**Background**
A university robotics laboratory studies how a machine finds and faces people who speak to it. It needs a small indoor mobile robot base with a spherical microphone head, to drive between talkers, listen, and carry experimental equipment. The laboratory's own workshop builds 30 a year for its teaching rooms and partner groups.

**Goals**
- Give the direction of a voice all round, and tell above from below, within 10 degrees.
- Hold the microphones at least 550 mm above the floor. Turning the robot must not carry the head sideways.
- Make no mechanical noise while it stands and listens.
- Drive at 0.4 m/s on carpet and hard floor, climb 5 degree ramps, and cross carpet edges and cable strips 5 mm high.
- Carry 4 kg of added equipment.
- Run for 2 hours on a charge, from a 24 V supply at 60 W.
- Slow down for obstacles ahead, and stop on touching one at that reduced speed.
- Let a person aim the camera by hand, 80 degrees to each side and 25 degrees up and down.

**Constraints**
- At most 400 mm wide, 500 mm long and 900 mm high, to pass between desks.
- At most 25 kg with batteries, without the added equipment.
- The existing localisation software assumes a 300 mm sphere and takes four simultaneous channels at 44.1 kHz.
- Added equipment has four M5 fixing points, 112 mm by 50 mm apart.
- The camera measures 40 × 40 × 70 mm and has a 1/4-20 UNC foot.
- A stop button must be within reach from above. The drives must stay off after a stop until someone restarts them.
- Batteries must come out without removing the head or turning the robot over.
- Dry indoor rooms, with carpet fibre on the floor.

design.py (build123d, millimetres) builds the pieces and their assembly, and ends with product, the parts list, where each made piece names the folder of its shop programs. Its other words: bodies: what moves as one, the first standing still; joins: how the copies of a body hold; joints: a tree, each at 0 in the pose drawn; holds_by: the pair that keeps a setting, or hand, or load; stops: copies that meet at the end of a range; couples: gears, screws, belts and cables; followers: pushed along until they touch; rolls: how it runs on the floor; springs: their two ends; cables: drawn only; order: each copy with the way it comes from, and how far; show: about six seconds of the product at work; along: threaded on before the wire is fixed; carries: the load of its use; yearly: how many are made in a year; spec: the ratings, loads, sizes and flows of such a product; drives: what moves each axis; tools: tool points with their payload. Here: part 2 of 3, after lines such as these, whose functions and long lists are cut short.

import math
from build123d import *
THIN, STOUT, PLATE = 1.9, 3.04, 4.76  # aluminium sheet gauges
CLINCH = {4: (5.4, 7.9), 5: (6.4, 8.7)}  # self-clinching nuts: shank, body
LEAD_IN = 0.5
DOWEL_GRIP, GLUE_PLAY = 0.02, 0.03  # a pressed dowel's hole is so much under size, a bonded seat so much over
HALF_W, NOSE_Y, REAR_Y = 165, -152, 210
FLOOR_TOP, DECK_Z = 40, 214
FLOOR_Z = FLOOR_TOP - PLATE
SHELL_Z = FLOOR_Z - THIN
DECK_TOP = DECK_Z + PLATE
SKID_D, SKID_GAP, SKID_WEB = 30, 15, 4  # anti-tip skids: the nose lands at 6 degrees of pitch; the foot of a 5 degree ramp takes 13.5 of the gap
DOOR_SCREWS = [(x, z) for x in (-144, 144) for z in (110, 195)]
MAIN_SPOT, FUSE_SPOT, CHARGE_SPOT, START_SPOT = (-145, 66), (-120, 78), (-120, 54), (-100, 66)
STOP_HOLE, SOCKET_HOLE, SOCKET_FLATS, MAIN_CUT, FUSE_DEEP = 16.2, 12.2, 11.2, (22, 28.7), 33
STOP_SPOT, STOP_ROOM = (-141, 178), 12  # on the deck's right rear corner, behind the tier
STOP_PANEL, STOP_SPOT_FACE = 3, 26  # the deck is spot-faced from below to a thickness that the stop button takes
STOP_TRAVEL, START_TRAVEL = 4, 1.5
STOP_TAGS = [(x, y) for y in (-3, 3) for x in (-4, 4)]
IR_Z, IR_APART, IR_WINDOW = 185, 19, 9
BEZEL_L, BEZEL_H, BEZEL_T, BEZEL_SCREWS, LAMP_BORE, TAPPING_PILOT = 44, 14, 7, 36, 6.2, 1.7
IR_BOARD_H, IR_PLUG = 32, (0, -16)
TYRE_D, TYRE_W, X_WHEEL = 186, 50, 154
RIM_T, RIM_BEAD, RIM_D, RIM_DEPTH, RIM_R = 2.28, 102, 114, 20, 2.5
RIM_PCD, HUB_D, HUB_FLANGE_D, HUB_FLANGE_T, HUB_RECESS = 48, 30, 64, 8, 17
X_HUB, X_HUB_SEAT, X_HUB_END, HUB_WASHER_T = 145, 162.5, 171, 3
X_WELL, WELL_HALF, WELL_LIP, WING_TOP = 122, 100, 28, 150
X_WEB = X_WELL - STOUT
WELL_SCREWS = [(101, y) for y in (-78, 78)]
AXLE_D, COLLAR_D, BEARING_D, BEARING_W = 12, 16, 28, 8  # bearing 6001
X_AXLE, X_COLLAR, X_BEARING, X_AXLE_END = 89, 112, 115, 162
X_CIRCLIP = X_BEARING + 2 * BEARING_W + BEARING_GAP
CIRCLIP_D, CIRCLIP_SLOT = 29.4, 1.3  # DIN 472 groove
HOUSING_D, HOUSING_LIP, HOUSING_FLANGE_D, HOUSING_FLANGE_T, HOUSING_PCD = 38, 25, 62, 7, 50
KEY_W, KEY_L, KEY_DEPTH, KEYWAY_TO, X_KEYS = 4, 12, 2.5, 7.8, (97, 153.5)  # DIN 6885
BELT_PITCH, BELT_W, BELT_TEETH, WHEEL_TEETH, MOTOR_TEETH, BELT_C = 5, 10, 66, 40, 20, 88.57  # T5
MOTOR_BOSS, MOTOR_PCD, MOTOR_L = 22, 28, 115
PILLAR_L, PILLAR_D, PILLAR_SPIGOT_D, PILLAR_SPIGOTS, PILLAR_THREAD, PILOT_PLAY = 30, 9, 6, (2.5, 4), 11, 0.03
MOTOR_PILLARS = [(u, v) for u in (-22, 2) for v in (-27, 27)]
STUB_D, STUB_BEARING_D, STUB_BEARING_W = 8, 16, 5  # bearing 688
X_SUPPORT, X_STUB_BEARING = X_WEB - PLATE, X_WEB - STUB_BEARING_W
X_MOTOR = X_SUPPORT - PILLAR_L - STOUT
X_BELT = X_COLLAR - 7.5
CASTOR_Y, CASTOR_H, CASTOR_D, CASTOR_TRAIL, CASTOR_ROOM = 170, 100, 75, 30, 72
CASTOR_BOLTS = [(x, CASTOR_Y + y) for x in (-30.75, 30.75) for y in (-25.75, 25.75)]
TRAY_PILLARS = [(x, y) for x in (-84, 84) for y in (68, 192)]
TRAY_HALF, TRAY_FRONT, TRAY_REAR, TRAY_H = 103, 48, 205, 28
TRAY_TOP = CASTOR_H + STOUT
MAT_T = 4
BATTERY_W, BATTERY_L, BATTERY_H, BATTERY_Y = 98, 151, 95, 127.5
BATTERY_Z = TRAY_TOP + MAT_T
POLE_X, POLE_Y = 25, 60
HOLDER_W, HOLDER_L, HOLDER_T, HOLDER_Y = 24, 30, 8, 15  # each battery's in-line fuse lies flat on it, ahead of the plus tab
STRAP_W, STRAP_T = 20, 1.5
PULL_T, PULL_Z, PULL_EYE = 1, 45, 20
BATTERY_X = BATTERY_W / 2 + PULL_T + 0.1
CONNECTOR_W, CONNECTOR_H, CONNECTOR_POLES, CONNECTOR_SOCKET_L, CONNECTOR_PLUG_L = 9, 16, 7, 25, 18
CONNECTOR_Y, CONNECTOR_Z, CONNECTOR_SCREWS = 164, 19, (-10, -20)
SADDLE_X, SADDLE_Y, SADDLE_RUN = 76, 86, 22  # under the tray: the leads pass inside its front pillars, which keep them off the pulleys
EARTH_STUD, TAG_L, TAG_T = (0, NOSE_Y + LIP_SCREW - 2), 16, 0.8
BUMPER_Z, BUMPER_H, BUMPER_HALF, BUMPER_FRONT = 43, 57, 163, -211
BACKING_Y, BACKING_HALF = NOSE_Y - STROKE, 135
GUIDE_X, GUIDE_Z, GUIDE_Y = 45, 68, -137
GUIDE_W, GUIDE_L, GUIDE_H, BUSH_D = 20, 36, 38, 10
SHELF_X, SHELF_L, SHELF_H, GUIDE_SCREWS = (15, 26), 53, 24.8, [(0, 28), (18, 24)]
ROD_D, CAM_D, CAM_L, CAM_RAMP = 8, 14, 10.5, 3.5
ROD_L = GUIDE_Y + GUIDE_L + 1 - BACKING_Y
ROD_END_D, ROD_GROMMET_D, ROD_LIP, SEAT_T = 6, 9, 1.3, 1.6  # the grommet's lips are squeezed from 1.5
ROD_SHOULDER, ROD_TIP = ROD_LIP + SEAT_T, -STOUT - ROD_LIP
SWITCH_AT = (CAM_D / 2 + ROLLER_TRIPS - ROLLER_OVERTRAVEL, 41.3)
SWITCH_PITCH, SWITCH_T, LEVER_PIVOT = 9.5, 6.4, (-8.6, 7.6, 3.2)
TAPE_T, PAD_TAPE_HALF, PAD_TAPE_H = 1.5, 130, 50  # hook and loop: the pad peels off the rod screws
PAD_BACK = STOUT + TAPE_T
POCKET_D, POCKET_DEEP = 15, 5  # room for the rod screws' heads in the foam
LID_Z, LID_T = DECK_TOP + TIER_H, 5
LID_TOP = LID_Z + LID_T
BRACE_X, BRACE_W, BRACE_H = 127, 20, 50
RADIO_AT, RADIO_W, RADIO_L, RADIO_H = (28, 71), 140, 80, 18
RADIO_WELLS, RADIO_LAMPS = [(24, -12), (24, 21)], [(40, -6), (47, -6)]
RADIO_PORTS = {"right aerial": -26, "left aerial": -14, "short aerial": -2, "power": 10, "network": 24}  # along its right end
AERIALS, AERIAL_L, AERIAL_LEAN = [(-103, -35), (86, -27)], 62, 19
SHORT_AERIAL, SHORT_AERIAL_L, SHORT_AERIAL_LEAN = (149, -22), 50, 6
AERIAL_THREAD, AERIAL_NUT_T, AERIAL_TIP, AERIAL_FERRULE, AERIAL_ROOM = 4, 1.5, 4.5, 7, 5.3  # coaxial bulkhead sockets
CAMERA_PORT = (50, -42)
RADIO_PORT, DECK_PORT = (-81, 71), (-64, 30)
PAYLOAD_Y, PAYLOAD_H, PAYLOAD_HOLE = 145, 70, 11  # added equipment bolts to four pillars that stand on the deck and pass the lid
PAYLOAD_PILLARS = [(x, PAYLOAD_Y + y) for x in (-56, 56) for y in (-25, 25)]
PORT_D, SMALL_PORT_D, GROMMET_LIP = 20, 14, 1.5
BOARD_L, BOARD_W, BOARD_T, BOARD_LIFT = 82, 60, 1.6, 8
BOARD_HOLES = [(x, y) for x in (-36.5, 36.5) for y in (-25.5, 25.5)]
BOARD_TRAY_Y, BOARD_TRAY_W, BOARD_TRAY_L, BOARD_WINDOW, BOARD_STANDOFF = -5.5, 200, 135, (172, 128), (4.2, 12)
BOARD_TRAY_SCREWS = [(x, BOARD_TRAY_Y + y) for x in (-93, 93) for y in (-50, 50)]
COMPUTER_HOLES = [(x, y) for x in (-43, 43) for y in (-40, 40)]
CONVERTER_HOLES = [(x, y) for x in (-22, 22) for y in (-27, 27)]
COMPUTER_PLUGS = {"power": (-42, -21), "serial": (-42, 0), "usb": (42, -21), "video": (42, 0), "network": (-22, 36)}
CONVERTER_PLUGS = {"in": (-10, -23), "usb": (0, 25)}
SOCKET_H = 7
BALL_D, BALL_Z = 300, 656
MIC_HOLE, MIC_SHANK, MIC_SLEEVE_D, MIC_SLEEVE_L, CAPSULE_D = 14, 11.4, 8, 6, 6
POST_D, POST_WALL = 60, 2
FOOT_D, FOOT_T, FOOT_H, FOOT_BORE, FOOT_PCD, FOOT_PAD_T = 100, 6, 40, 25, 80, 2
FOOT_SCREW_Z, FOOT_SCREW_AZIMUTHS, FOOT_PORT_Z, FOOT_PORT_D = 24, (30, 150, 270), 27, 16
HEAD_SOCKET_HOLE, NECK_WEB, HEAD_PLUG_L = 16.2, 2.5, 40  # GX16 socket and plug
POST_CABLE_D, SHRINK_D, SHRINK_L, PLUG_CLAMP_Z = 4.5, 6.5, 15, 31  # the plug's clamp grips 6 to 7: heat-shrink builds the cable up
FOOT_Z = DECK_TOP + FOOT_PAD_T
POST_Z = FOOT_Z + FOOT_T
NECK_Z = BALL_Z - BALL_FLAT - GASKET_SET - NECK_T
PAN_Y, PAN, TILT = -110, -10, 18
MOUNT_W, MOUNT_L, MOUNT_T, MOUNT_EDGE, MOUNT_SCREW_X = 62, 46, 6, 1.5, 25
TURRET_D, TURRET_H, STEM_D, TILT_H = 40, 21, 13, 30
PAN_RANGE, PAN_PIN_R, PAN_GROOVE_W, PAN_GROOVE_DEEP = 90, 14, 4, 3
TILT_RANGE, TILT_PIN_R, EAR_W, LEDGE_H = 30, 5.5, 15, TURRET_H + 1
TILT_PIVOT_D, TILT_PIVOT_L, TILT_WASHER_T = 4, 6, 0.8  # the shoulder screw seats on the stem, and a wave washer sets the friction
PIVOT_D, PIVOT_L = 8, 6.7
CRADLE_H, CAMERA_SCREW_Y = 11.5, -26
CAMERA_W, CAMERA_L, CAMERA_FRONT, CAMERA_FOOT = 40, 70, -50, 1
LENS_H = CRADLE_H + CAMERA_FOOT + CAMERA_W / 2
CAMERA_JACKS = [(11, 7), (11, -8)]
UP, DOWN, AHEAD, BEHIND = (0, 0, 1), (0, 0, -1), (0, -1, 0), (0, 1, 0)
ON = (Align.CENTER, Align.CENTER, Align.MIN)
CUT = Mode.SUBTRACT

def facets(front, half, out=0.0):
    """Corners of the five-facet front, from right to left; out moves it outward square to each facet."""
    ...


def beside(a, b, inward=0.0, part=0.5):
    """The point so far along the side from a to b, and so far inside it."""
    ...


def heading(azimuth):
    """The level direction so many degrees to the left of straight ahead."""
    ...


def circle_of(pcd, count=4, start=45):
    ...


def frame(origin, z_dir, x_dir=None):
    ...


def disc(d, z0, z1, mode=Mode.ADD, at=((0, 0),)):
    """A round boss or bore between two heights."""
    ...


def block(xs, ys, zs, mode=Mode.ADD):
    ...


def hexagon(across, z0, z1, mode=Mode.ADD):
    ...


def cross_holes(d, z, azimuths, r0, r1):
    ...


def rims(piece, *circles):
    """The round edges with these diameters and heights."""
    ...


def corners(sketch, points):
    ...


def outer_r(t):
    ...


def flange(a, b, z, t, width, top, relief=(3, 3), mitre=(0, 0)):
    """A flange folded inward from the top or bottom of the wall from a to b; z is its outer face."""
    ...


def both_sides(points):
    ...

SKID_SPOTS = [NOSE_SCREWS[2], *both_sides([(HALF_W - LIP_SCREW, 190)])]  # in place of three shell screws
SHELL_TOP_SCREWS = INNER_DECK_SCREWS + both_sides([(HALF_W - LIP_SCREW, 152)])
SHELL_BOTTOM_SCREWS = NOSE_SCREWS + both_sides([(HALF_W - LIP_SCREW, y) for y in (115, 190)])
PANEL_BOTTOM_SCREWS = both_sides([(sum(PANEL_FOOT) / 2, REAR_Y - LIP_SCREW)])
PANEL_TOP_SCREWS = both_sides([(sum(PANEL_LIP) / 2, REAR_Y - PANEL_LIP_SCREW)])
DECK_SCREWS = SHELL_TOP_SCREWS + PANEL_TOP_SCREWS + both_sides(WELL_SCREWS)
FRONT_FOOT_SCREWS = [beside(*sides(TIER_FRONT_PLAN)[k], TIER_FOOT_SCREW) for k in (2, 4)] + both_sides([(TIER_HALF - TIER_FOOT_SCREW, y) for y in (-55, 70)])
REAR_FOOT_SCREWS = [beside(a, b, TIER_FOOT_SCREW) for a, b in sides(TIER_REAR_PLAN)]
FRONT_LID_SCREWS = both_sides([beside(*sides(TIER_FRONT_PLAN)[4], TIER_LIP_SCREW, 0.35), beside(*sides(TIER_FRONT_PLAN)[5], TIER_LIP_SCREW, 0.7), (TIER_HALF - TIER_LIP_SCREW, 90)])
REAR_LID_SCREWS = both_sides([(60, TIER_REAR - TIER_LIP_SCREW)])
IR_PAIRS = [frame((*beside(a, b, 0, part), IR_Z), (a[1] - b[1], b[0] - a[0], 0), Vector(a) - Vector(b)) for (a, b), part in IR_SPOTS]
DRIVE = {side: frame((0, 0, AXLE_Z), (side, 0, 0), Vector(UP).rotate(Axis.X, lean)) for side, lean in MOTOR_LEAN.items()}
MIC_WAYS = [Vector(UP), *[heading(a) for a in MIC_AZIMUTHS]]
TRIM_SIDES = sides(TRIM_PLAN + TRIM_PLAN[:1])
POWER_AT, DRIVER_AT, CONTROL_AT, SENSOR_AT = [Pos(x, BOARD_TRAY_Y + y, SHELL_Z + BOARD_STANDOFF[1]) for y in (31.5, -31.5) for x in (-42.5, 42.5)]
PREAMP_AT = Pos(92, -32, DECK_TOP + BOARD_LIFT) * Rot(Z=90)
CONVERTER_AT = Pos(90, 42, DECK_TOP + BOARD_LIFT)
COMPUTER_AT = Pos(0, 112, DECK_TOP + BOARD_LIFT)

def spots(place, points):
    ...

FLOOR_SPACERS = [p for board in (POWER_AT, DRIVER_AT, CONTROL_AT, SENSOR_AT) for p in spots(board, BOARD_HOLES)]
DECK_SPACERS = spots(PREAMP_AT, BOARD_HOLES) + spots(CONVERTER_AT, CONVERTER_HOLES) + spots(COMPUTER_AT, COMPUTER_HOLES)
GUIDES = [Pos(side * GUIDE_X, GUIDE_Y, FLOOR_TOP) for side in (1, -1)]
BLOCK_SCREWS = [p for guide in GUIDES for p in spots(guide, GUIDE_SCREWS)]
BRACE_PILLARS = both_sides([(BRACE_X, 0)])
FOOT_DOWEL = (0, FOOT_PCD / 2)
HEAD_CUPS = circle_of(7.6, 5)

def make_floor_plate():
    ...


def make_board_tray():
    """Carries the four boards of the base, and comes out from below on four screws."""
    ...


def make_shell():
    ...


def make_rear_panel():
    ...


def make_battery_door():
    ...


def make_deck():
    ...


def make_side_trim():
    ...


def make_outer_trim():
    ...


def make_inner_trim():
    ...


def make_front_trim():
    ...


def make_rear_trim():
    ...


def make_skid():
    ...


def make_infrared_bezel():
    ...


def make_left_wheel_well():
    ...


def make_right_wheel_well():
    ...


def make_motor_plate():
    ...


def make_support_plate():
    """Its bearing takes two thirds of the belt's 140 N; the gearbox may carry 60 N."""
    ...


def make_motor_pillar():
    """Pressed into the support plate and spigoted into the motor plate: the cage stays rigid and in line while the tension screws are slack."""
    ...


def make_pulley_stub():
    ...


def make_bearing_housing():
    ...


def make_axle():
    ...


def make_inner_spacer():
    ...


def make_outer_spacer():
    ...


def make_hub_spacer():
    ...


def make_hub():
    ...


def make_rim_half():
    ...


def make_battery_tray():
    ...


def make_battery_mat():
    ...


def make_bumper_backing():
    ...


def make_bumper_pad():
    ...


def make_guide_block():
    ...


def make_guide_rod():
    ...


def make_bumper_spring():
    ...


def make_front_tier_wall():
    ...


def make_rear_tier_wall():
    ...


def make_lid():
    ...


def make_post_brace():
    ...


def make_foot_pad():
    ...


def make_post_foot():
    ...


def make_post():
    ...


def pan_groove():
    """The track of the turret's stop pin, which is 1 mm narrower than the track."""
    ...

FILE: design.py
def make_camera_base():
    with BuildPart() as base:
        with BuildSketch():
            RectangleRounded(MOUNT_W, MOUNT_L, 4)
        extrude(amount=MOUNT_T)
        chamfer(base.edges().group_by(Axis.Z)[-1], MOUNT_EDGE)
        disc(PIVOT_D, 0, MOUNT_T, CUT)
        chamfer(rims(base, (PIVOT_D, MOUNT_T)), LEAD_IN)
        disc(3, 0, MOUNT_T, CUT, both_sides([(MOUNT_SCREW_X, 0)]))
        extrude(Pos(Z=MOUNT_T) * pan_groove(), amount=PAN_GROOVE_DEEP, dir=DOWN, mode=CUT)
    return base.part


def turret_blank():
    top = TILT_H + STEM_D / 2
    with BuildPart() as turret:
        disc(PIVOT_D - 0.06, -PIVOT_L, 0)
        disc(TURRET_D, 0, TURRET_H)
        disc(STEM_D, TURRET_H, top)
        fillet(rims(turret, (TURRET_D, TURRET_H)), 7)
        fillet(rims(turret, (STEM_D, top)), 5.5)
        chamfer(rims(turret, (PIVOT_D - 0.06, -PIVOT_L), (TURRET_D, 0)), 0.3)
        disc(4, -PIVOT_L, 14 - PIVOT_L, CUT)
    return turret.part


def make_camera_turret():
    with BuildPart() as turret:
        add(turret_blank())
        block((-STEM_D, 0), (-STEM_D, STEM_D), (LEDGE_H, TILT_H + STEM_D), CUT)  # the flat that the bracket turns on
        cross_holes(3, TILT_H, [90], 0, STEM_D)
        disc(3 - DOWEL_GRIP, 0, 7, CUT, [(0, PAN_PIN_R)])  # for the pan stop pin
        cross_holes(3 + GLUE_PLAY, TILT_H - TILT_PIN_R, [90], 0, STEM_D)  # for the tilt stop pin
    return turret.part


def bracket_blank():
    """Its origin lies on the tilt axis, in the face that lies on the turret's stem."""
    r, half = outer_r(STOUT), EAR_W / 2
    notch = math.tan(math.radians(TILT_RANGE) + math.asin(1.5 / TILT_PIN_R))
    plan = [(-16, half), (-16, -40), (13, -40), (13, -half - 4), (-r, -half - 4), (-r, half)]
    with BuildPart() as bracket:
        with BuildSketch(Plane.YZ):
            Rectangle(EAR_W, CRADLE_H - r, align=(Align.CENTER, Align.MIN))
            with BuildLine():
                ThreePointArc((-half, 0), (0, -half), (half, 0))
                Line((half, 0), (-half, 0))
            make_face()
            Polygon((0, 0), (-half * notch, -half), (0, -EAR_W), (half * notch, -half), align=None, mode=CUT)  # for the tilt stop pin
            Circle(TILT_PIN_R - 1.8)
        extrude(amount=STOUT, dir=(-1, 0, 0))
        flange((0, -half), (0, half), CRADLE_H, STOUT, r + 1, True, (0, 0))
        with BuildSketch(Plane.XY.offset(CRADLE_H - STOUT)) as plate:
            Polygon(*plan, align=None)
            fillet(corners(plate, plan[:4]), 3)
        extrude(amount=STOUT)
        disc(6.6, 0, CRADLE_H, CUT, [(0, CAMERA_SCREW_Y)])  # 1/4-20 camera screw
    return bracket.part


def make_camera_bracket():
    with BuildPart() as bracket:
        add(bracket_blank())
        cross_holes(TILT_PIVOT_D + 0.1, 0, [-90], 0, STOUT)
    return bracket.part


# ================================================================ circuit boards
def board():
    with BuildPart() as card:
        with BuildSketch():
            RectangleRounded(BOARD_L, BOARD_W, 2)
        extrude(amount=BOARD_T)
        disc(3.2, 0, BOARD_T, CUT, BOARD_HOLES)
    return card.part


def make_power_board():
    return board()


def make_driver_board():
    return board()


def make_controller_board():
    return board()


def make_sensor_board():
    return board()


def make_preamplifier_board():
    return board()


def make_infrared_board():
    with BuildPart() as card:
        with BuildSketch():
            with Locations((0, (BEZEL_H - IR_BOARD_H) / 2)):
                RectangleRounded(BEZEL_L, IR_BOARD_H, 2)
        extrude(amount=BOARD_T)
        disc(2.7, 0, BOARD_T, CUT, both_sides([(BEZEL_SCREWS / 2, 0)]))
        disc(0.9, 0, BOARD_T, CUT, both_sides([(IR_APART / 2 + leg, 0) for leg in (-1.27, 1.27)]))
    return card.part


# ================================================================ standard parts
def shank(d, length):
    disc(d, 0.12 * d - length, 0)
    with Locations((0, 0, -length)):
        Cone(0.38 * d, d / 2, 0.12 * d, align=ON)


def button_screw(d, length):  # ISO 7380
    head, key = {3: (5.7, 2), 4: (7.6, 2.5), 5: (9.5, 3), 6: (10.5, 4), 6.35: (11.1, 4)}[d]
    with BuildPart() as screw:
        with BuildSketch(Plane.XZ):
            with BuildLine():
                Polyline((0.4 * d, 0.55 * d), (0, 0.55 * d), (0, 0), (head / 2, 0), (head / 2, 0.08 * d))
                RadiusArc((0.4 * d, 0.55 * d), (head / 2, 0.08 * d), d)
            make_face()
        revolve(axis=Axis.Z)
        shank(d, length)
        hexagon(key, 0.2 * d, d, CUT)
    return screw.part


def cap_screw(d, length):  # ISO 4762
    head, key = {2: (3.8, 1.5), 3: (5.5, 2.5), 4: (7, 3), 5: (8.5, 4)}[d]
    with BuildPart() as screw:
        disc(head, 0, d)
        chamfer(rims(screw, (head, d)), 0.1 * d)
        shank(d, length)
        hexagon(key, 0.45 * d, d, CUT)
    return screw.part


def countersunk_screw(d, length):  # ISO 10642
    with BuildPart() as screw:
        with Locations((0, 0, -0.62 * d)):
            Cone(d / 2, 1.12 * d, 0.62 * d, align=ON)
        shank(d, length)
        hexagon(0.625 * d, -0.44 * d, 0, CUT)
    return screw.part


def set_screw(d, length):  # ISO 4026
    with BuildPart() as screw:
        shank(d, length)
        hexagon(d / 2, -3, 0, CUT)
    return screw.part


def shoulder_screw():  # 4 x 6, M3
    with BuildPart() as screw:
        shank(3, 7)
        disc(TILT_PIVOT_D, 0, TILT_PIVOT_L)
        disc(7, TILT_PIVOT_L, TILT_PIVOT_L + 3)
        chamfer(rims(screw, (7, TILT_PIVOT_L + 3)), 0.3)
        hexagon(2, TILT_PIVOT_L + 1.5, TILT_PIVOT_L + 3, CUT)
    return screw.part


def tapping_screw():  # 2.2 x 6.5, pan head
    with BuildPart() as screw:
        disc(4.2, 0, 1.8)
        fillet(rims(screw, (4.2, 1.8)), 0.8)
        disc(2.2, -4.7, 0)
        with Locations((0, 0, -6.5)):
            Cone(0.2, 1.1, 1.8, align=ON)
        block((-1.1, 1.1), (-0.25, 0.25), (0.8, 2), CUT)
        block((-0.25, 0.25), (-1.1, 1.1), (0.8, 2), CUT)
    return screw.part


def clinch_stud():  # M4 x 10, flush head
    with BuildPart() as stud:
        disc(4, 0, 10)
        chamfer(rims(stud, (4, 10)), 0.48)
    return stud.part


def earth_tag():
    with BuildPart() as tag:
        disc(8, 0, TAG_T)
        block((-2, 2), (0, TAG_L), (0, TAG_T))
        block((-2, 2), (TAG_L - 6, TAG_L), (0, 4))
        disc(4.3, 0, TAG_T, CUT)
    return tag.part


def wire_saddle():
    with BuildPart() as saddle:
        block((0, 1.5), (-10, 10), (-15, 15))
        block((0, 27.5), (-3, 3), (-15, 15))
        block((1.5, 26), (-3, 3), (-13.5, 13.5), CUT)
        block((26, 27.5), (-3, 3), (-0.5, 0.5), CUT)
    return saddle.part


def nut(d, across, height, collar=0.0):  # ISO 4032; with a collar, ISO 10511
    with BuildPart() as body:
        hexagon(across, 0, height)
        if collar:
            disc(0.92 * across, height, height + collar)
        disc(d, 0, height + collar, CUT)
    return body.part


def clinch_nut(d):
    with BuildPart() as body:
        disc(CLINCH[d][1], 0, 2)
        disc(CLINCH[d][0], -0.9, 0)
        disc(d, -0.9, 2, CUT)
    return body.part


def washer(bore, outside, thickness):
    with BuildPart() as ring:
        disc(outside, 0, thickness)
        disc(bore, 0, thickness, CUT)
    return ring.part


def dowel(d, length):  # ISO 2338
    with BuildPart() as pin:
        disc(d, 0, length)
        chamfer(pin.edges().filter_by(GeomType.CIRCLE), d / 10)
    return pin.part


def standoff(d, across, length, depth, stud=0):
    with BuildPart() as pillar:
        hexagon(across, 0, length)
        disc(d, length - depth, length, CUT)
        if stud:
            shank(d, stud)
        else:
            disc(d, 0, depth, CUT)
    return pillar.part


def parallel_key():  # DIN 6885 A
    with BuildPart() as key:
        with BuildSketch(Plane.YZ):
            SlotOverall(KEY_L, KEY_W, rotation=90)
        extrude(amount=KEY_W)
    return key.part


def circlip():  # DIN 472, 28 x 1.2
    with BuildPart() as ring:
        disc(CIRCLIP_D, 0, 1.2)
        disc(24.8, 0, 1.2, CUT, [(0, -0.6)])
        disc(4, 0, 1.2, at=both_sides([(4.7, -11)]))
        disc(2, 0, 1.2, CUT, both_sides([(4.7, -11)]))
        block((-2.8, 2.8), (-CIRCLIP_D, 0), (0, 1.2), CUT)
    return ring.part


def flanged_bush():
    with BuildPart() as bush:
        disc(BUSH_D, -6.5, 0)
        chamfer(rims(bush, (BUSH_D, -6.5)), 0.4)
        disc(15, 0, 1)
        disc(ROD_D, -6.5, 1, CUT)
    return bush.part


def grommet(hole, panel):
    lip = GROMMET_LIP
    bore, outside = hole - 2 * lip, hole + 2 * lip
    with BuildPart() as ring:
        disc(outside, 0, lip)
        disc(outside, -panel - lip, -panel)
        fillet(rims(ring, (outside, lip), (outside, -panel - lip)), 0.4 * lip)
        disc(hole, -panel, 0)
        disc(bore, -panel - lip, lip, CUT)
    return ring.part


def port_bush():
    with BuildPart() as bush:
        disc(FOOT_PORT_D + 0.4, -9, 0)
        chamfer(rims(bush, (FOOT_PORT_D + 0.4, -9)), LEAD_IN)
        disc(FOOT_PORT_D + 4, 0, 1.5)
        disc(FOOT_PORT_D - 2.5, -9, 1.5, CUT)
    return bush.part


def lamp():
    with BuildPart() as body:
        disc(5, 1, 8.6)
        fillet(rims(body, (5, 8.6)), 2.4)
        disc(5.8, 0, 1)
        for x in (-1.27, 1.27):
            block((x - 0.25, x + 0.25), (-0.25, 0.25), (-4, 0))
    return body.part


# ================================================================ bought units
def gearmotor():
    with BuildPart() as motor:
        disc(36, -39.5, 0)  # planetary gearbox
        chamfer(motor.edges().filter_by(GeomType.CIRCLE), 0.4)
        disc(35.8, -96.5, -39.5)  # motor
        disc(32, -110.5, -96.5)  # encoder under its cap
        block((-7.5, 7.5), (-9.5, -4.5), (-MOTOR_L, -110.5))  # six-way socket
        disc(MOTOR_BOSS, 0, 2.5)
        disc(3, -7, 0, CUT, circle_of(MOTOR_PCD))
        disc(8.2, -7, 2.5, CUT)
    return motor.part


def gearmotor_shaft():
    with BuildPart() as shaft:
        disc(8, -7, 20)
        chamfer(rims(shaft, (8, 20)), 0.4)
        block((3, 4), (-4, 4), (5, 20), CUT)
    return shaft.part


def pitch_r(teeth):
    return teeth * BELT_PITCH / math.tau


def pulley(teeth, bore, flange_d, hub_d, hub_l, screw, keyed):  # T5, for a 10 mm belt
    tip = pitch_r(teeth) - 0.42
    with BuildPart() as wheel:
        with BuildSketch(Plane.XY.offset(hub_l + 1.5)):
            Circle(tip)
            with PolarLocations(tip, teeth):
                Polygon((0.3, 1.7), (-1.95, 0.9), (-1.95, -0.9), (0.3, -1.7), align=None, mode=CUT)
        extrude(amount=12)
        disc(hub_d, 0, hub_l)
        for z in (hub_l, hub_l + 13.5):
            disc(flange_d, z, z + 1.5)
        disc(bore, 0, hub_l + 15, CUT)
        cross_holes(screw, hub_l / 2, [90], 0, hub_d)
        if keyed:
            block((0, KEYWAY_TO), (-KEY_W / 2, KEY_W / 2), (0, hub_l + 15), CUT)
    return wheel.part


def timing_belt():
    """Round the wheel's pulley at the origin and the motor's on +x."""
    large, small = pitch_r(WHEEL_TEETH), pitch_r(MOTOR_TEETH)
    slant = math.asin((large - small) / BELT_C)
    wrap, run = large * (math.pi / 2 + slant), BELT_C * math.cos(slant)

    def point(s, out):
        """So far along the upper half, and so far outside the pitch line."""
        on_run = min(max(s - wrap, 0), run)
        turn = min(s, wrap) / large + max(s - wrap - run, 0) / small
        r = large + (small - large) * on_run / run + out
        return BELT_C * on_run / run - r * math.cos(turn), r * math.sin(turn)

    tooth = ((-1.325, -0.42), (-0.888, -1.62), (0.888, -1.62), (1.325, -0.42))
    upper = [point(k * BELT_PITCH + s, out) for k in range(BELT_TEETH // 2 + 1) for s, out in tooth][2:-2]
    (x0, y0), (x1, y1) = point(wrap, 0.58), point(wrap + run, 0.58)
    with BuildPart() as belt:
        with BuildSketch():
            with BuildLine():
                ThreePointArc((x0, y0), (-large - 0.58, 0), (x0, -y0))
                Line((x0, -y0), (x1, -y1))
                ThreePointArc((x1, -y1), (BELT_C + small + 0.58, 0), (x1, y1))
                Line((x1, y1), (x0, y0))
            make_face()
            Polygon(*[(x, -y) for x, y in upper], *upper[::-1], align=None, mode=CUT)
        extrude(amount=BELT_W / 2, both=True)
    return belt.part


def tyre():
    bead, seat, shoulder = RIM_BEAD / 2 - 1.2, RIM_DEPTH - RIM_T + 0.3, RIM_D / 2 + 0.5  # the rim halves squeeze the beads
    with BuildPart() as rubber:
        with BuildSketch(Plane.XZ):
            with BuildLine():
                Polyline((bead, 0), (bead, seat), (shoulder, seat), (shoulder, RIM_DEPTH - 0.5))
                ThreePointArc((shoulder, RIM_DEPTH - 0.5), (71, TYRE_W / 2), (TYRE_D / 2 - 4, 15))
                RadiusArc((TYRE_D / 2 - 4, 15), (TYRE_D / 2, 0), 30)
                mirror(about=Plane.XZ)
            make_face()
            with Locations(*[(TYRE_D / 2 - drop, way * z) for drop, z in ((0.2, 3.5), (1.8, 10)) for way in (-1, 1)]):  # ribbed tread
                Rectangle(4, 2, mode=CUT)
        revolve(axis=Axis.Z)
    return rubber.part


def castor_plate():
    with BuildPart() as plate:
        with BuildSketch():
            RectangleRounded(77, 67, 6)
        extrude(amount=-2.5)
        disc(8.2, -2.5, 0, CUT, spots(Pos(0, -CASTOR_Y), CASTOR_BOLTS))
        with Locations((0, 0, -6.8)):  # upper ball race
            Cone(23, 18, 4.3, align=ON)
        disc(10, -14.2, -2.5)  # king pin, riveted under the fork
        disc(14, -16, -14.2)
    return plate.part


def castor_fork():
    top, axle = -11.5, CASTOR_D / 2 - CASTOR_H
    with BuildPart() as fork:
        with BuildSketch(Plane.XZ):
            with Locations((0, top - 50)):
                RectangleRounded(37, 100, 6)
                RectangleRounded(32, 95, 3.5, mode=CUT)
        extrude(amount=CASTOR_D, both=True)
        with BuildSketch(Plane.YZ) as cheek:
            Polygon((25, top), (-25, top), (-25, top - 9), (CASTOR_TRAIL - 3, axle - 10), (CASTOR_TRAIL + 13, axle - 10), align=None)
            fillet(cheek.vertices().group_by(Axis.Y)[0], 8)
        extrude(amount=CASTOR_D, both=True, mode=Mode.INTERSECT)
        with Locations((0, 0, top)):  # lower ball race
            Cone(25, 23, 4.5, align=ON)
        disc(10.2, -20, 0, CUT)
        with Locations(frame((0, CASTOR_TRAIL, axle), (1, 0, 0))):  # axle bolt and nut
            disc(8, -24, 24)
            disc(14, 18.5, 23.5)
            disc(14, -23.5, -18.5)
    return fork.part


def castor_wheel():
    with BuildPart() as wheel:
        disc(CASTOR_D, -12.5, 12.5)
        fillet(wheel.edges().filter_by(GeomType.CIRCLE), 4)
        disc(50, 5, 12.5, CUT)
        disc(50, -12.5, -5, CUT)
        disc(18, -15.8, 15.8)
        disc(8.2, -16, 16, CUT)
    return wheel.part


def battery():
    with BuildPart() as case:
        Box(BATTERY_W, BATTERY_L, BATTERY_H, align=ON)
        fillet(case.edges().filter_by(Axis.Z), 3)
        for x in (-POLE_X, POLE_X):  # 6.3 mm push-on tabs
            block((x - 4, x + 4), (POLE_Y + 4, POLE_Y + 9), (BATTERY_H, BATTERY_H + 4.4))
            block((x - 3.15, x + 3.15), (POLE_Y - 4, POLE_Y + 4), (BATTERY_H + 3.6, BATTERY_H + 4.4))
    return case.part


def battery_fuse():  # its cap and adhesive pad are drawn as one with it
    with BuildPart() as holder:
        Box(HOLDER_W, HOLDER_L, HOLDER_T, align=ON)
        fillet(holder.edges().filter_by(Axis.Z), 3)
    return holder.part


def battery_strap():
    """Lengthwise round one battery and the tray; it closes behind the door."""
    top, half = BATTERY_Z + BATTERY_H - CASTOR_H, BATTERY_L / 2
    over_pull = (BATTERY_Y + half + PULL_T, STOUT + MAT_T + PULL_Z + STRAP_W)
    path = [(TRAY_FRONT, 0), (TRAY_REAR, 0), (TRAY_REAR, STOUT + MAT_T), over_pull, (BATTERY_Y + half, top), (BATTERY_Y - half, top), (TRAY_FRONT, TRAY_H)]
    with BuildPart() as strap:
        with BuildSketch(Plane.YZ) as loop:
            Polygon(*path, align=None)
            fillet(corners(loop, path[:1]), outer_r(STOUT))
            inside = loop.face()
            offset(amount=STRAP_T)
            add(inside, mode=CUT)
        extrude(amount=STRAP_W / 2, both=True)
    return strap.part


def battery_pull():
    """A band round one battery alone, with a finger loop at its outer rear corner."""
    eye = PULL_EYE / 2
    with BuildPart() as band:
        with BuildSketch():
            RectangleRounded(BATTERY_W + 2 * PULL_T, BATTERY_L + 2 * PULL_T, 3 + PULL_T)
            with Locations((BATTERY_W / 2 + 1.5 * PULL_T + eye, BATTERY_L / 2 - eye)):
                Circle(eye + PULL_T)
                Circle(eye, mode=CUT)
            RectangleRounded(BATTERY_W, BATTERY_L, 3, mode=CUT)
        extrude(amount=STRAP_W / 2, both=True)
    return band.part


# Both halves of a battery's connector have their origin in the face where they meet; the plug comes from +y.
def battery_socket():
    w, h = CONNECTOR_W / 2, CONNECTOR_H / 2
    with BuildPart() as socket:
        block((-w, w), (-CONNECTOR_SOCKET_L, 0), (-h, h))
        block((1 - w, w - 1), (-7, 0), (1 - h, h - 1), CUT)
        block((-1, 1), (-7, 0), (0, h), CUT)  # keyway
        with Locations(Plane.YZ):
            disc(3.2, -w, w, CUT, [(y, 0) for y in CONNECTOR_SCREWS])
    return socket.part


def battery_plug():
    w, h = CONNECTOR_W / 2, CONNECTOR_H / 2
    with BuildPart() as plug:
        block((-w, w), (0, CONNECTOR_PLUG_L), (-h, h))
        block((1 - w - DOWEL_GRIP, w - 1 + DOWEL_GRIP), (-7, 0), (1 - h, h - 1))
        block((-1, 1), (-7, 0), (0, h))  # key
    return plug.part


def pad_tape():
    with BuildPart() as tape:
        with BuildSketch(Plane.XY.offset(BUMPER_H / 2)):
            Polygon(*facets(BACKING_Y, PAD_TAPE_HALF, PAD_BACK), *facets(BACKING_Y, PAD_TAPE_HALF, STOUT)[::-1], align=None)
        extrude(amount=PAD_TAPE_H / 2, both=True)
        with Locations(frame((0, BACKING_Y, GUIDE_Z - BUMPER_Z), AHEAD, (1, 0, 0))):
            disc(POCKET_D, STOUT, PAD_BACK, CUT, both_sides([(GUIDE_X, 0)]))
    return tape.part


def microswitch():
    with BuildPart() as case:
        block((-9.9, 9.9), (-2.9, 7.3), (0, SWITCH_T))
        disc(2.35, 0, SWITCH_T, CUT, both_sides([(SWITCH_PITCH / 2, 0)]))
        disc(1.3, 1.3, 5.1, CUT, [LEVER_PIVOT[:2]])
        for x in (-8, 0.8, 8):  # common, normally open, normally closed
            block((x - 0.25, x + 0.25), (-9.3, -2.9), (1.6, 4.8))
    return case.part


def microswitch_lever():
    with BuildPart() as lever:
        with Locations(Pos(LEVER_PIVOT) * Rot(Z=12.5)):
            disc(1.2, -1.8, 1.8)
            block((0, 16), (-0.15, 0.15), (-1.8, 1.8))
            block((15, 17), (-0.15, 3.4), (-1.8, 1.8))
            disc(4.8, -1.5, 1.5, at=[(16, 3.4)])
    return lever.part


def stop_switch():
    with BuildPart() as body:
        disc(20, 0, 5)
        fillet(rims(body, (20, 5)), 1.2)
        disc(16, -9.5, 0)
        disc(13.4, 0, 5, CUT)
        disc(15, -28, -9.5)  # two contact blocks
        for x, y in STOP_TAGS:
            block((x - 0.25, x + 0.25), (y - 1.4, y + 1.4), (-34, -28))
    return body.part


def stop_button():
    with BuildPart() as head:
        disc(30, 13, 27)
        fillet(rims(head, (30, 27)), 7)
        disc(13.1, STOP_TRAVEL, 13)
    return head.part


def start_switch():
    with BuildPart() as body:
        disc(14, 0, 1.5)
        chamfer(rims(body, (14, 1.5)), LEAD_IN)
        disc(12, -18, 0)
        disc(9.2, -3 - START_TRAVEL, 1.5, CUT)
        for x in (-2.5, 2.5):
            block((x - 0.25, x + 0.25), (-1, 1), (-23, -18))
    return body.part


def start_button():
    with BuildPart() as button:
        disc(9, -3, 1.8)
        chamfer(rims(button, (9, 1.8)), 0.2)
    return button.part


def main_switch():
    w, h = MAIN_CUT[0] / 2 - 0.1, MAIN_CUT[1] / 2 - 0.1
    with BuildPart() as body:
        block((-12.5, 12.5), (-15.5, 15.5), (0, 2.2))
        block((-w, w), (-h, h), (-17, 0))
        with BuildSketch(Plane.YZ):  # snap wings, and the rocker
            Polygon((-h - 0.6, -THIN - 0.1), (-h, -9), (h, -9), (h + 0.6, -THIN - 0.1), align=None)
            Polygon((-12, 2.2), (12, 2.2), (12, 2.8), (0, 3.6), (-12, 6), align=None)
        extrude(amount=9, both=True)
        for y in (0, 10):
            block((-3.15, 3.15), (y - 0.4, y + 0.4), (-26, -17))
    return body.part


def panel_socket(head_d, head_h, depth, mouth=0.0):
    """A body with an M12 x 1 neck, two flats and two tags: the fuse holder or the charging socket."""
    with BuildPart() as body:
        disc(12, -depth, 0)
        block((-6, 6), (-5.5, 5.5), (-depth, 0), Mode.INTERSECT)
        disc(head_d, 0, head_h)
        chamfer(rims(body, (head_d, head_h)), LEAD_IN)
        if mouth:
            disc(mouth, head_h - 10, head_h, CUT)
            disc(2, head_h - 10, head_h - 1)
        for x in (-3.5, 3.5):
            block((x - 0.25, x + 0.25), (-1.4, 1.4), (-depth - 5, -depth))
    return body.part


def sockets(plugs):
    with Locations(*[(x, y, BOARD_T) for x, y in plugs.values()]):
        Box(10, 10, SOCKET_H, align=ON)


def computer():
    with BuildPart() as card:
        block((-48, 48), (-45, 45), (0, BOARD_T))
        disc(3.2, 0, BOARD_T, CUT, COMPUTER_HOLES)
        sockets(COMPUTER_PLUGS)
    return card.part


def computer_heat_sink():
    with BuildPart() as sink:
        block((-25, 25), (-32, 18), (0, 16))
        with Locations((0, -7, 4)), GridLocations(6, 0, 8, 1):
            Box(4, 50, 12, align=ON, mode=CUT)
    return sink.part


def audio_converter():
    with BuildPart() as card:
        block((-26, 26), (-31, 31), (0, BOARD_T))
        disc(3.2, 0, BOARD_T, CUT, CONVERTER_HOLES)
        sockets(CONVERTER_PLUGS)
        block((-15, -3), (-14, -2), (BOARD_T, 3))
        block((4, 14), (-2, 8), (BOARD_T, 3))
    return card.part


def radio():
    with BuildPart() as case:
        with BuildSketch():
            RectangleRounded(RADIO_W, RADIO_L, 6)
        extrude(amount=RADIO_H)
        fillet(case.edges().group_by(Axis.Z)[-1], 3)
        with BuildSketch(Plane.XY.offset(6)):  # seam between its two shells
            RectangleRounded(RADIO_W + 2, RADIO_L + 2, 6)
            RectangleRounded(RADIO_W - 1, RADIO_L - 1, 5.5, mode=CUT)
        extrude(amount=0.5, mode=CUT)
        disc(6, RADIO_H - 4, RADIO_H, CUT, RADIO_WELLS)
        disc(3, RADIO_H - 1, RADIO_H, CUT, RADIO_LAMPS)
        for y in RADIO_PORTS.values():
            block((-RADIO_W / 2 - 3, 1 - RADIO_W / 2), (y - 4, y + 4), (7, 13))
    return case.part


def radio_tape():
    with BuildPart() as tape:
        Box(25, RADIO_L - 16, TAPE_T, align=ON)
    return tape.part


# An aerial and its socket have their origin on the lid's top. The lead's screen is crimped to the socket's body;
# its core runs in PTFE to the centre contact, which the whip plugs into under its insulating cap.
def aerial_socket():
    with BuildPart() as socket:
        disc(AERIAL_THREAD, -LID_T, AERIAL_TIP)
        hexagon(7, -LID_T - 1.5, -LID_T)
        disc(3, -LID_T - AERIAL_FERRULE, -LID_T)
    return socket.part


def aerial(length, lean, tip):
    cap = AERIAL_TIP + 2.5
    with BuildPart() as whip:
        disc(5.5, AERIAL_NUT_T, cap)
        chamfer(rims(whip, (5.5, cap)), LEAD_IN)
        with Locations(Pos(0, 0, 2.5) * Rot(X=-lean)):
            disc(1.6, 0, length)
            if tip:
                disc(2.8, length - tip, length)
        disc(AERIAL_THREAD, 0, AERIAL_TIP + 0.5, CUT)
    return whip.part


# The head's socket and plug have their origin on the back of the web that holds them; the plug comes from +z.
def head_socket():
    with BuildPart() as socket:
        disc(16, -7.5, 11.5)
        disc(19, -2.5, 0)
        disc(13.2, 1, 11.5, CUT)
        disc(2, -12, -7.5, at=HEAD_CUPS)  # solder cups: four microphones, and their screens
    return socket.part


def head_plug():  # its screwed ring and its clamp's saddle and screws are drawn as one with it
    with BuildPart() as plug:
        disc(19, 5, 16)
        disc(16, 5, 11.5, CUT)
        disc(12.9, 1, 11.5)
        disc(17, 16, PLUG_CLAMP_Z)
        disc(11, PLUG_CLAMP_Z, HEAD_PLUG_L)  # cable clamp
        disc(SHRINK_D, PLUG_CLAMP_Z, HEAD_PLUG_L, CUT)
    return plug.part


def capsule():
    with BuildPart() as can:
        disc(CAPSULE_D, 0, 5)
        fillet(rims(can, (CAPSULE_D, 5)), 0.25)
        disc(0.8, 4.5, 5, CUT)
        disc(1.3, -0.2, 0, at=both_sides([(1.1, 0)]))
    return can.part


# The camera's parts have their origin in the middle of its face, z toward what it sees, y up.
def camera_body():
    half = CAMERA_W / 2
    with BuildPart() as case:
        with BuildSketch():
            RectangleRounded(CAMERA_W, CAMERA_W, 2)
        extrude(amount=-CAMERA_L)
        block((1.5 - half, half - 1.5), (1.5 - half, half - 1.5), (-2, 0), CUT)
        block((-13, 13), (-half - CAMERA_FOOT, -half), (-42, -10))
        with Locations(frame((0, -half - CAMERA_FOOT, CAMERA_FRONT - CAMERA_SCREW_Y), BEHIND)):
            disc(6.35, 0, 9, CUT)  # 1/4-20 UNC
        disc(6, -CAMERA_L, 6 - CAMERA_L, CUT, CAMERA_JACKS)
        block((half - 1, half), (-3, 1), (2 - CAMERA_L, 13 - CAMERA_L), CUT)  # slide switch
        block((half - 1, half + 1), (-2.5, 0.5), (3 - CAMERA_L, 8 - CAMERA_L))
    return case.part


def camera_face():
    half = CAMERA_W / 2 - 1.5
    with BuildPart() as face:
        block((-half, half), (-half, half), (-2, 0))
        with Locations((0, 0, 0)):
            Cone(15.5, 14, 1.5, align=ON)
        disc(18, -2, 1.5, CUT)
        disc(2.5, -0.5, 0, CUT, circle_of(43))
    return face.part


def camera_lens():
    with BuildPart() as barrel:
        disc(18, -2, 4)
        chamfer(rims(barrel, (18, 4)), LEAD_IN)
        disc(8, 4, 5.5)
        fillet(rims(barrel, (8, 5.5)), 1.4)
    return barrel.part


def camera_plug():
    with BuildPart() as plug:
        disc(6, -6, 0)
        disc(8, 0, 10)
        with Locations((0, 0, 10)):
            Cone(4, 2.2, 8, align=ON)
    return plug.part


# ================================================================ places
def upright(points, z):
    return [Pos(x, y, z) for x, y in points]


def hanging(points, z):
    return [Pos(x, y, z) * Rot(X=180) for x, y in points]


def within(frames, places):
    return [outer * place for outer in frames for place in places]


def on_trim(k, turned=False):
    a, b = TRIM_SIDES[k]
    return frame((*beside(a, b), DECK_Z + PLATE / 2), UP, Vector(b) - Vector(a)) * Rot(Y=180 * turned)


def on_rear(x, z, out=0.0):
    return frame((x, REAR_Y + out, z), BEHIND, (-1, 0, 0))


DRIVES = list(DRIVE.values())
MOTORS = within(DRIVES, [Pos(BELT_C, 0, X_MOTOR)])
MOTOR_PULLEYS = within(DRIVES, [Pos(BELT_C, 0, X_BELT - 13.5)])
RODS = [frame((side * GUIDE_X, BACKING_Y, GUIDE_Z), BEHIND) for side in (1, -1)]
SWITCHES = within(GUIDES, [Pos(*SWITCH_AT, SHELF_H) * Rot(Z=90)])
IR_BOARDS = within(IR_PAIRS, [Pos(Z=THIN + BEZEL_T)])
CASTOR_AT = Pos(0, CASTOR_Y, CASTOR_H)
CASTOR_AXLE = (0, CASTOR_Y + CASTOR_TRAIL, CASTOR_D / 2)
MAIN_AT, FUSE_AT, CHARGE_AT, START_AT = [on_rear(*spot) for spot in (MAIN_SPOT, FUSE_SPOT, CHARGE_SPOT, START_SPOT)]
STOP_AT = Pos(*STOP_SPOT, DECK_TOP)
BATTERY_TOP = {side: Pos(side * BATTERY_X, BATTERY_Y, BATTERY_Z + BATTERY_H) for side in (1, -1)}
CONNECTOR = {side: Pos(side * (TRAY_HALF + CONNECTOR_W / 2), CONNECTOR_Y, CASTOR_H + CONNECTOR_Z) for side in (1, -1)}

HEAD_SOCKET_AT = Pos(Z=NECK_Z + NECK_WEB) * Rot(X=180)
RADIO_PLACE = Pos(*RADIO_AT, LID_TOP + TAPE_T)
MIC_SEATS = [frame(way * math.sqrt(BALL_D**2 - MIC_HOLE**2) / 2 + (0, 0, BALL_Z), way) for way in MIC_WAYS]
CAPSULES = within(MIC_SEATS, [Pos(Z=GROMMET_LIP - 3.5)])
TURRET_AT = Pos(0, PAN_Y, LID_TOP + MOUNT_T) * Rot(Z=PAN)
TILT_PIVOT_AT = TURRET_AT * frame((0, 0, TILT_H), (-1, 0, 0))
CRADLE_AT = TURRET_AT * Pos(Z=TILT_H) * Rot(X=-TILT)
CAMERA_AT = CRADLE_AT * Pos(0, CAMERA_FRONT, LENS_H) * Rot(X=90)
CAMERA_PLUGS = within([CAMERA_AT], hanging(CAMERA_JACKS, -CAMERA_L))
EARTH_AT = Pos(*EARTH_STUD, DECK_Z - THIN) * Rot(Y=180)
FLIP = Rot(X=180)

if __name__ == "__main__":
    m3x6, m3x8, m3x10 = [button_screw(3, length) for length in (6, 8, 10)]
    m4x6, m4x8, m4x10, m4x12 = [button_screw(4, length) for length in (6, 8, 10, 12)]
    m5x16, m6x12, m6x16 = button_screw(5, 16), button_screw(6, 12), button_screw(6, 16)
    m4_clinch, m5_clinch, tapping, board_spacer = clinch_nut(4), clinch_nut(5), tapping_screw(), standoff(3, 5.5, BOARD_LIFT, 6, 4)

    def at(places, piece):
        return [place * piece for place in places]

    assembly = Compound(children=[
        Pos(Z=FLOOR_Z) * make_floor_plate(),  # Floor plate-1
        Location() * make_shell(),  # Shell-1
        *at(hanging(SHELL_TOP_SCREWS, DECK_Z - THIN), m4_clinch),  # Shell nut
        *at(hanging([p for p in SHELL_BOTTOM_SCREWS + PANEL_BOTTOM_SCREWS if p not in SKID_SPOTS], SHELL_Z), m4x6),  # Shell screw
        EARTH_AT * Pos(Z=-THIN) * clinch_stud(),  # Earth stud-1
        EARTH_AT * earth_tag(),  # Earth tag-1
        EARTH_AT * Pos(Z=TAG_T) * nut(4, 7, 3.2, 1.8),  # Earth nut-1
        Location() * make_rear_panel(),  # Rear panel-1
        *at(hanging(PANEL_TOP_SCREWS, DECK_Z - THIN), m4_clinch),  # Panel nut
        *at([on_rear(x, z, -THIN) * FLIP for x, z in DOOR_SCREWS], m4_clinch),  # Door nut
        on_rear(0, 0) * make_battery_door(),  # Battery door-1
        *at([on_rear(x, z, THIN) for x, z in DOOR_SCREWS], m4x8),  # Door screw
        Pos(Z=DECK_Z) * make_deck(),  # Deck-1
        *at(upright(DECK_SCREWS, DECK_TOP), countersunk_screw(4, 12)),  # Deck screw
        *at([on_trim(0), on_trim(6, True)], make_side_trim()),  # Side trim
        *at([on_trim(1), on_trim(5, True)], make_outer_trim()),  # Outer trim
        *at([on_trim(2), on_trim(4, True)], make_inner_trim()),  # Inner trim
        on_trim(3) * make_front_trim(),  # Front trim-1
        on_trim(7) * make_rear_trim(),  # Rear trim-1
        Pos(*DECK_PORT, DECK_TOP) * grommet(PORT_D, PLATE),  # Deck grommet-1
        *at(hanging(SKID_SPOTS, SHELL_Z), make_skid()),  # Skid
        *at(hanging(SKID_SPOTS, SHELL_Z - SKID_WEB), m4x12),  # Skid screw
        *at(hanging(PAYLOAD_PILLARS, DECK_Z), m5_clinch),  # Payload nut
        *at(upright(PAYLOAD_PILLARS, DECK_TOP), standoff(5, 8, PAYLOAD_H, 10, 8)),  # Payload pillar

        *at(within(IR_PAIRS, [Pos(Z=THIN)]), make_infrared_bezel()),  # Infrared bezel
        *at(IR_BOARDS, make_infrared_board()),  # Infrared board
        *at(within(IR_BOARDS, hanging([(-IR_APART / 2, 0)], 0)), lamp()),  # Infrared emitter
        *at(within(IR_BOARDS, hanging([(IR_APART / 2, 0)], 0)), lamp()),  # Infrared detector
        *at(within(IR_BOARDS, upright(both_sides([(BEZEL_SCREWS / 2, 0)]), BOARD_T)), tapping),  # Infrared screw

        Location() * make_left_wheel_well(),  # Left wheel well-1
        Location() * make_right_wheel_well(),  # Right wheel well-1
        *at(upright(both_sides(WELL_SCREWS), FLOOR_TOP + STOUT), m4_clinch),  # Lower well nut
        *at(hanging(both_sides(WELL_SCREWS), DECK_Z - STOUT), m4_clinch),  # Upper well nut
        *at(hanging(both_sides(WELL_SCREWS), FLOOR_Z), m4x12),  # Well screw
        *at(DRIVES, make_bearing_housing()),  # Bearing housing
        *at(within(DRIVES, hanging(circle_of(HOUSING_PCD), X_WEB)), m4x10),  # Housing screw
        *at(within(DRIVES, [Pos(Z=X_BEARING), Pos(Z=X_CIRCLIP - BEARING_W)]), washer(17.6, BEARING_D, BEARING_W)),  # Bearing outer ring
        *at(within(DRIVES, [Pos(Z=X_BEARING), Pos(Z=X_CIRCLIP - BEARING_W)]), washer(AXLE_D, 17.1, BEARING_W)),  # Bearing inner ring
        *at(within(DRIVES, [Pos(Z=X_BEARING + BEARING_W)]), make_outer_spacer()),  # Outer spacer
        *at(within(DRIVES, [Pos(Z=X_BEARING + BEARING_W)]), make_inner_spacer()),  # Inner spacer
        *at(within(DRIVES, [Pos(Z=X_CIRCLIP)]), circlip()),  # Circlip
        *at(DRIVES, make_axle()),  # Axle
        *at(within(DRIVES, [Pos(AXLE_D / 2 - KEY_DEPTH, 0, X_KEYS[0])]), parallel_key()),  # Pulley key
        *at(within(DRIVES, [Pos(AXLE_D / 2 - KEY_DEPTH, 0, X_KEYS[1])]), parallel_key()),  # Hub key
        *at(within(DRIVES, [Pos(Z=X_AXLE)]), pulley(WHEEL_TEETH, AXLE_D, 70, 40, 8, 5, True)),  # Axle pulley
        *at(within(DRIVES, [frame((AXLE_D / 2 - KEY_DEPTH + KEY_W + 12, 0, X_AXLE + 4), (1, 0, 0))]), set_screw(5, 12)),  # Axle set screw
        *at(within(DRIVES, upright(spots(Pos(BELT_C, 0), MOTOR_PILLARS), X_SUPPORT - PILLAR_L)), make_motor_pillar()),  # Motor pillar
        *at(within(DRIVES, upright(spots(Pos(BELT_C, 0), MOTOR_PILLARS), X_WELL)), m4x12),  # Tension screw
        *at(MOTORS, make_motor_plate()),  # Motor plate
        *at(within(MOTORS, hanging(MOTOR_PILLARS, 0)), m4x8),  # Pillar screw
        *at(MOTORS, gearmotor()),  # Gearmotor
        *at(MOTORS, gearmotor_shaft()),  # Gearmotor shaft
        *at(within(MOTORS, upright(circle_of(MOTOR_PCD), STOUT)), m3x8),  # Motor screw
        *at(MOTOR_PULLEYS, pulley(MOTOR_TEETH, 8, 36, 23, 6, 4, False)),  # Motor pulley
        *at(within(MOTOR_PULLEYS, [frame((11, 0, 3), (1, 0, 0))]), set_screw(4, 8)),  # Motor set screw
        *at(within(DRIVES, [Pos(BELT_C, 0)]), make_pulley_stub()),  # Pulley stub
        *at(within(DRIVES, [Pos(BELT_C, 0, X_SUPPORT)]), make_support_plate()),  # Support plate
        *at(within(DRIVES, [Pos(BELT_C, 0, X_STUB_BEARING)]), washer(11.1, STUB_BEARING_D, STUB_BEARING_W)),  # Support bearing outer ring
        *at(within(DRIVES, [Pos(BELT_C, 0, X_STUB_BEARING)]), washer(STUB_D, 10.6, STUB_BEARING_W)),  # Support bearing inner ring
        *at(within(DRIVES, [Pos(Z=X_BELT)]), timing_belt()),  # Belt

        *at(within(DRIVES, [Pos(Z=X_CIRCLIP)]), make_hub_spacer()),  # Hub spacer
        *at(DRIVES, make_hub()),  # Hub
        *at(within(DRIVES, [Pos(Z=X_WHEEL), Pos(Z=X_WHEEL) * FLIP]), make_rim_half()),  # Rim half
        *at(within(DRIVES, [Pos(Z=X_WHEEL)]), tyre()),  # Tyre
        *at(within(DRIVES, upright(circle_of(RIM_PCD), X_WHEEL + RIM_T + HUB_FLANGE_T)), cap_screw(5, 20)),  # Rim bolt
        *at(within(DRIVES, hanging(circle_of(RIM_PCD), X_WHEEL - RIM_T)), nut(5, 8, 4.7, 1.5)),  # Rim nut
        *at(within(DRIVES, [Pos(Z=X_HUB_SEAT)]), washer(5.3, 15, HUB_WASHER_T)),  # Hub washer
        *at(within(DRIVES, [Pos(Z=X_HUB_SEAT + HUB_WASHER_T)]), cap_screw(5, 12)),  # Hub screw

        *at(upright(TRAY_PILLARS, FLOOR_TOP), standoff(6, 10, CASTOR_H - FLOOR_TOP, 14)),  # Tray pillar
        *at(hanging(TRAY_PILLARS, FLOOR_Z), m6x12),  # Lower tray screw
        *at(upright(TRAY_PILLARS, TRAY_TOP), m6x12),  # Upper tray screw
        Pos(Z=CASTOR_H) * make_battery_tray(),  # Battery tray-1
        *at([Pos(side * SADDLE_X, SADDLE_Y, CASTOR_H) * Rot(Y=90) for side in (-1, 1)], wire_saddle()),  # Wire saddle
        CASTOR_AT * castor_plate(),  # Castor plate-1
        CASTOR_AT * castor_fork(),  # Castor fork-1
        frame(CASTOR_AXLE, (1, 0, 0)) * castor_wheel(),  # Castor wheel-1
        *at(upright(CASTOR_BOLTS, TRAY_TOP), m6x16),  # Castor bolt
        *at(hanging(CASTOR_BOLTS, CASTOR_H - 2.5), washer(6.4, 12, 1.6)),  # Castor washer
        *at(hanging(CASTOR_BOLTS, CASTOR_H - 4.1), nut(6, 10, 5.2, 1.8)),  # Castor nut
        Pos(Z=TRAY_TOP) * make_battery_mat(),  # Battery mat-1
        *at(upright(both_sides([(BATTERY_X, BATTERY_Y)]), BATTERY_Z), battery()),  # Battery
        *at(within(BATTERY_TOP.values(), [Pos(-POLE_X, HOLDER_Y)]), battery_fuse()),  # Battery fuse
        *at(upright(both_sides([(BATTERY_X, 0)]), CASTOR_H), battery_strap()),  # Battery strap
        *at([frame((side * BATTERY_X, BATTERY_Y, BATTERY_Z + PULL_Z + STRAP_W / 2), (0, 0, side), (side, 0, 0)) for side in (1, -1)], battery_pull()),  # Battery pull
        *at(CONNECTOR.values(), battery_socket()),  # Battery socket
        *at(CONNECTOR.values(), battery_plug()),  # Battery plug
        *at([place * frame((side * CONNECTOR_W / 2, y, 0), (side, 0, 0)) for side, place in CONNECTOR.items() for y in CONNECTOR_SCREWS], button_screw(3, 12)),  # Battery socket screw

        *at(GUIDES, make_guide_block()),  # Guide block
        *at(hanging(BLOCK_SCREWS, FLOOR_Z), m4x12),  # Block screw
        *at(within(RODS, [Pos(Z=GUIDE_Y - BACKING_Y) * FLIP]), flanged_bush()),  # Front bush
        *at(within(RODS, [Pos(Z=ROD_L - 1)]), flanged_bush()),  # Rear bush
        *at(RODS, make_guide_rod()),  # Guide rod
        *at(within(RODS, [Pos(Z=ROD_SHOULDER)]), make_bumper_spring()),  # Bumper spring
        *at(within(RODS, [Pos(Z=ROD_LIP)]), washer(6.4, 12, SEAT_T)),  # Seat washer
        *at(RODS, grommet(ROD_GROMMET_D, STOUT)),  # Rod grommet
        *at(within(RODS, [Pos(Z=ROD_TIP) * FLIP]), washer(3.2, 12, 1)),  # Rod washer
        *at(SWITCHES, microswitch()),  # Bumper switch
        *at(SWITCHES, microswitch_lever()),  # Switch lever
        *at(within(SWITCHES, upright(both_sides([(SWITCH_PITCH / 2, 0)]), SWITCH_T)), cap_screw(2, 10)),  # Switch screw
        Pos(Z=BUMPER_Z) * make_bumper_backing(),  # Bumper backing-1
        *at(within(RODS, [Pos(Z=ROD_TIP - 1) * FLIP]), m3x8),  # Rod screw
        Pos(Z=BUMPER_Z) * pad_tape(),  # Pad tape-1
        Pos(Z=BUMPER_Z) * make_bumper_pad(),  # Bumper pad-1

        STOP_AT * stop_switch(),  # Stop switch-1
        STOP_AT * stop_button(),  # Stop button-1
        STOP_AT * Pos(Z=-STOP_PANEL) * FLIP * nut(16, 19, 4),  # Stop switch nut-1
        START_AT * start_switch(),  # Start switch-1
        START_AT * start_button(),  # Start button-1
        START_AT * Pos(Z=-THIN) * FLIP * nut(12, 14, 3),  # Start switch nut-1
        MAIN_AT * main_switch(),  # Main switch-1
        FUSE_AT * panel_socket(15, 4, FUSE_DEEP),  # Fuse holder-1
        CHARGE_AT * panel_socket(13.8, 2, 14, 6.3),  # Charging socket-1
        *at(within([FUSE_AT, CHARGE_AT], [Pos(Z=-THIN) * FLIP]), nut(12, 14, 4.3)),  # Socket nut

        Pos(Z=SHELL_Z) * make_board_tray(),  # Board tray-1
        *at(hanging(BOARD_TRAY_SCREWS, SHELL_Z), m4x6),  # Board tray screw
        *at(upright(FLOOR_SPACERS, SHELL_Z), washer(3, *BOARD_STANDOFF)),  # Floor spacer
        POWER_AT * make_power_board(),  # Power board-1
        DRIVER_AT * make_driver_board(),  # Driver board-1
        CONTROL_AT * make_controller_board(),  # Controller board-1
        SENSOR_AT * make_sensor_board(),  # Sensor board-1
        *at(upright(FLOOR_SPACERS, SHELL_Z + BOARD_STANDOFF[1] + BOARD_T), m3x6),  # Lower board screw
        *at(upright(DECK_SPACERS, DECK_TOP), board_spacer),  # Deck spacer
        PREAMP_AT * make_preamplifier_board(),  # Preamplifier board-1
        CONVERTER_AT * audio_converter(),  # Audio converter-1
        COMPUTER_AT * computer(),  # Computer-1
        COMPUTER_AT * Pos(Z=BOARD_T) * computer_heat_sink(),  # Computer heat sink-1
        *at(upright(DECK_SPACERS, DECK_TOP + BOARD_LIFT + BOARD_T), m3x6),  # Upper board screw

        Pos(Z=DECK_TOP) * make_front_tier_wall(),  # Front tier wall-1
        Pos(Z=DECK_TOP) * make_rear_tier_wall(),  # Rear tier wall-1
        *at(hanging(FRONT_LID_SCREWS, LID_Z - THIN), m4_clinch),  # Front tier nut
        *at(hanging(REAR_LID_SCREWS, LID_Z - THIN), m4_clinch),  # Rear tier nut
        *at(upright(FRONT_FOOT_SCREWS + REAR_FOOT_SCREWS, DECK_TOP + THIN), m4x6),  # Tier screw
        *at(upright(BRACE_PILLARS, DECK_TOP), standoff(3, 5.5, BRACE_H, 6, 6)),  # Brace pillar
        Pos(Z=DECK_TOP + BRACE_H) * make_post_brace(),  # Post brace-1
        *at(upright(BRACE_PILLARS, DECK_TOP + BRACE_H + THIN), m3x6),  # Brace screw
        Pos(Z=LID_Z) * make_lid(),  # Lid-1
        *at(upright(FRONT_LID_SCREWS + REAR_LID_SCREWS, LID_TOP), m4x10),  # Lid screw
        Pos(*RADIO_PORT, LID_TOP) * grommet(PORT_D, LID_T),  # Radio grommet-1
        Pos(*CAMERA_PORT, LID_TOP) * grommet(SMALL_PORT_D, LID_T),  # Camera grommet-1
        *at(within([RADIO_PLACE], upright(both_sides([(45, 0)]), -TAPE_T)), radio_tape()),  # Radio tape
        RADIO_PLACE * radio(),  # Radio-1
        *at(upright(AERIALS, LID_TOP), aerial(AERIAL_L, AERIAL_LEAN, 11)),  # Aerial
        *at(upright(AERIALS + [SHORT_AERIAL], LID_TOP), aerial_socket()),  # Aerial socket
        *at(upright(AERIALS + [SHORT_AERIAL], LID_TOP), nut(AERIAL_THREAD, 7, AERIAL_NUT_T)),  # Aerial nut
        Pos(*SHORT_AERIAL, LID_TOP) * aerial(SHORT_AERIAL_L, SHORT_AERIAL_LEAN, 0),  # Short aerial-1

        Pos(Z=DECK_TOP) * make_foot_pad(),  # Foot pad-1
        Pos(*FOOT_DOWEL, DECK_Z) * dowel(4, 12),  # Foot dowel-1
        Pos(Z=FOOT_Z) * make_post_foot(),  # Post foot-1
        *at(hanging(circle_of(FOOT_PCD), DECK_Z), m5_clinch),  # Foot nut
        *at(upright(circle_of(FOOT_PCD), POST_Z), m5x16),  # Foot screw
        Pos(Z=POST_Z) * make_post(),  # Post-1
        *at([frame(heading(a) * (POST_D / 2) + (0, 0, FOOT_Z + FOOT_SCREW_Z), heading(a)) for a in FOOT_SCREW_AZIMUTHS], m4x8),  # Post screw
        frame((POST_D / 2, 0, FOOT_Z + FOOT_PORT_Z), (1, 0, 0)) * port_bush(),  # Post bush-1
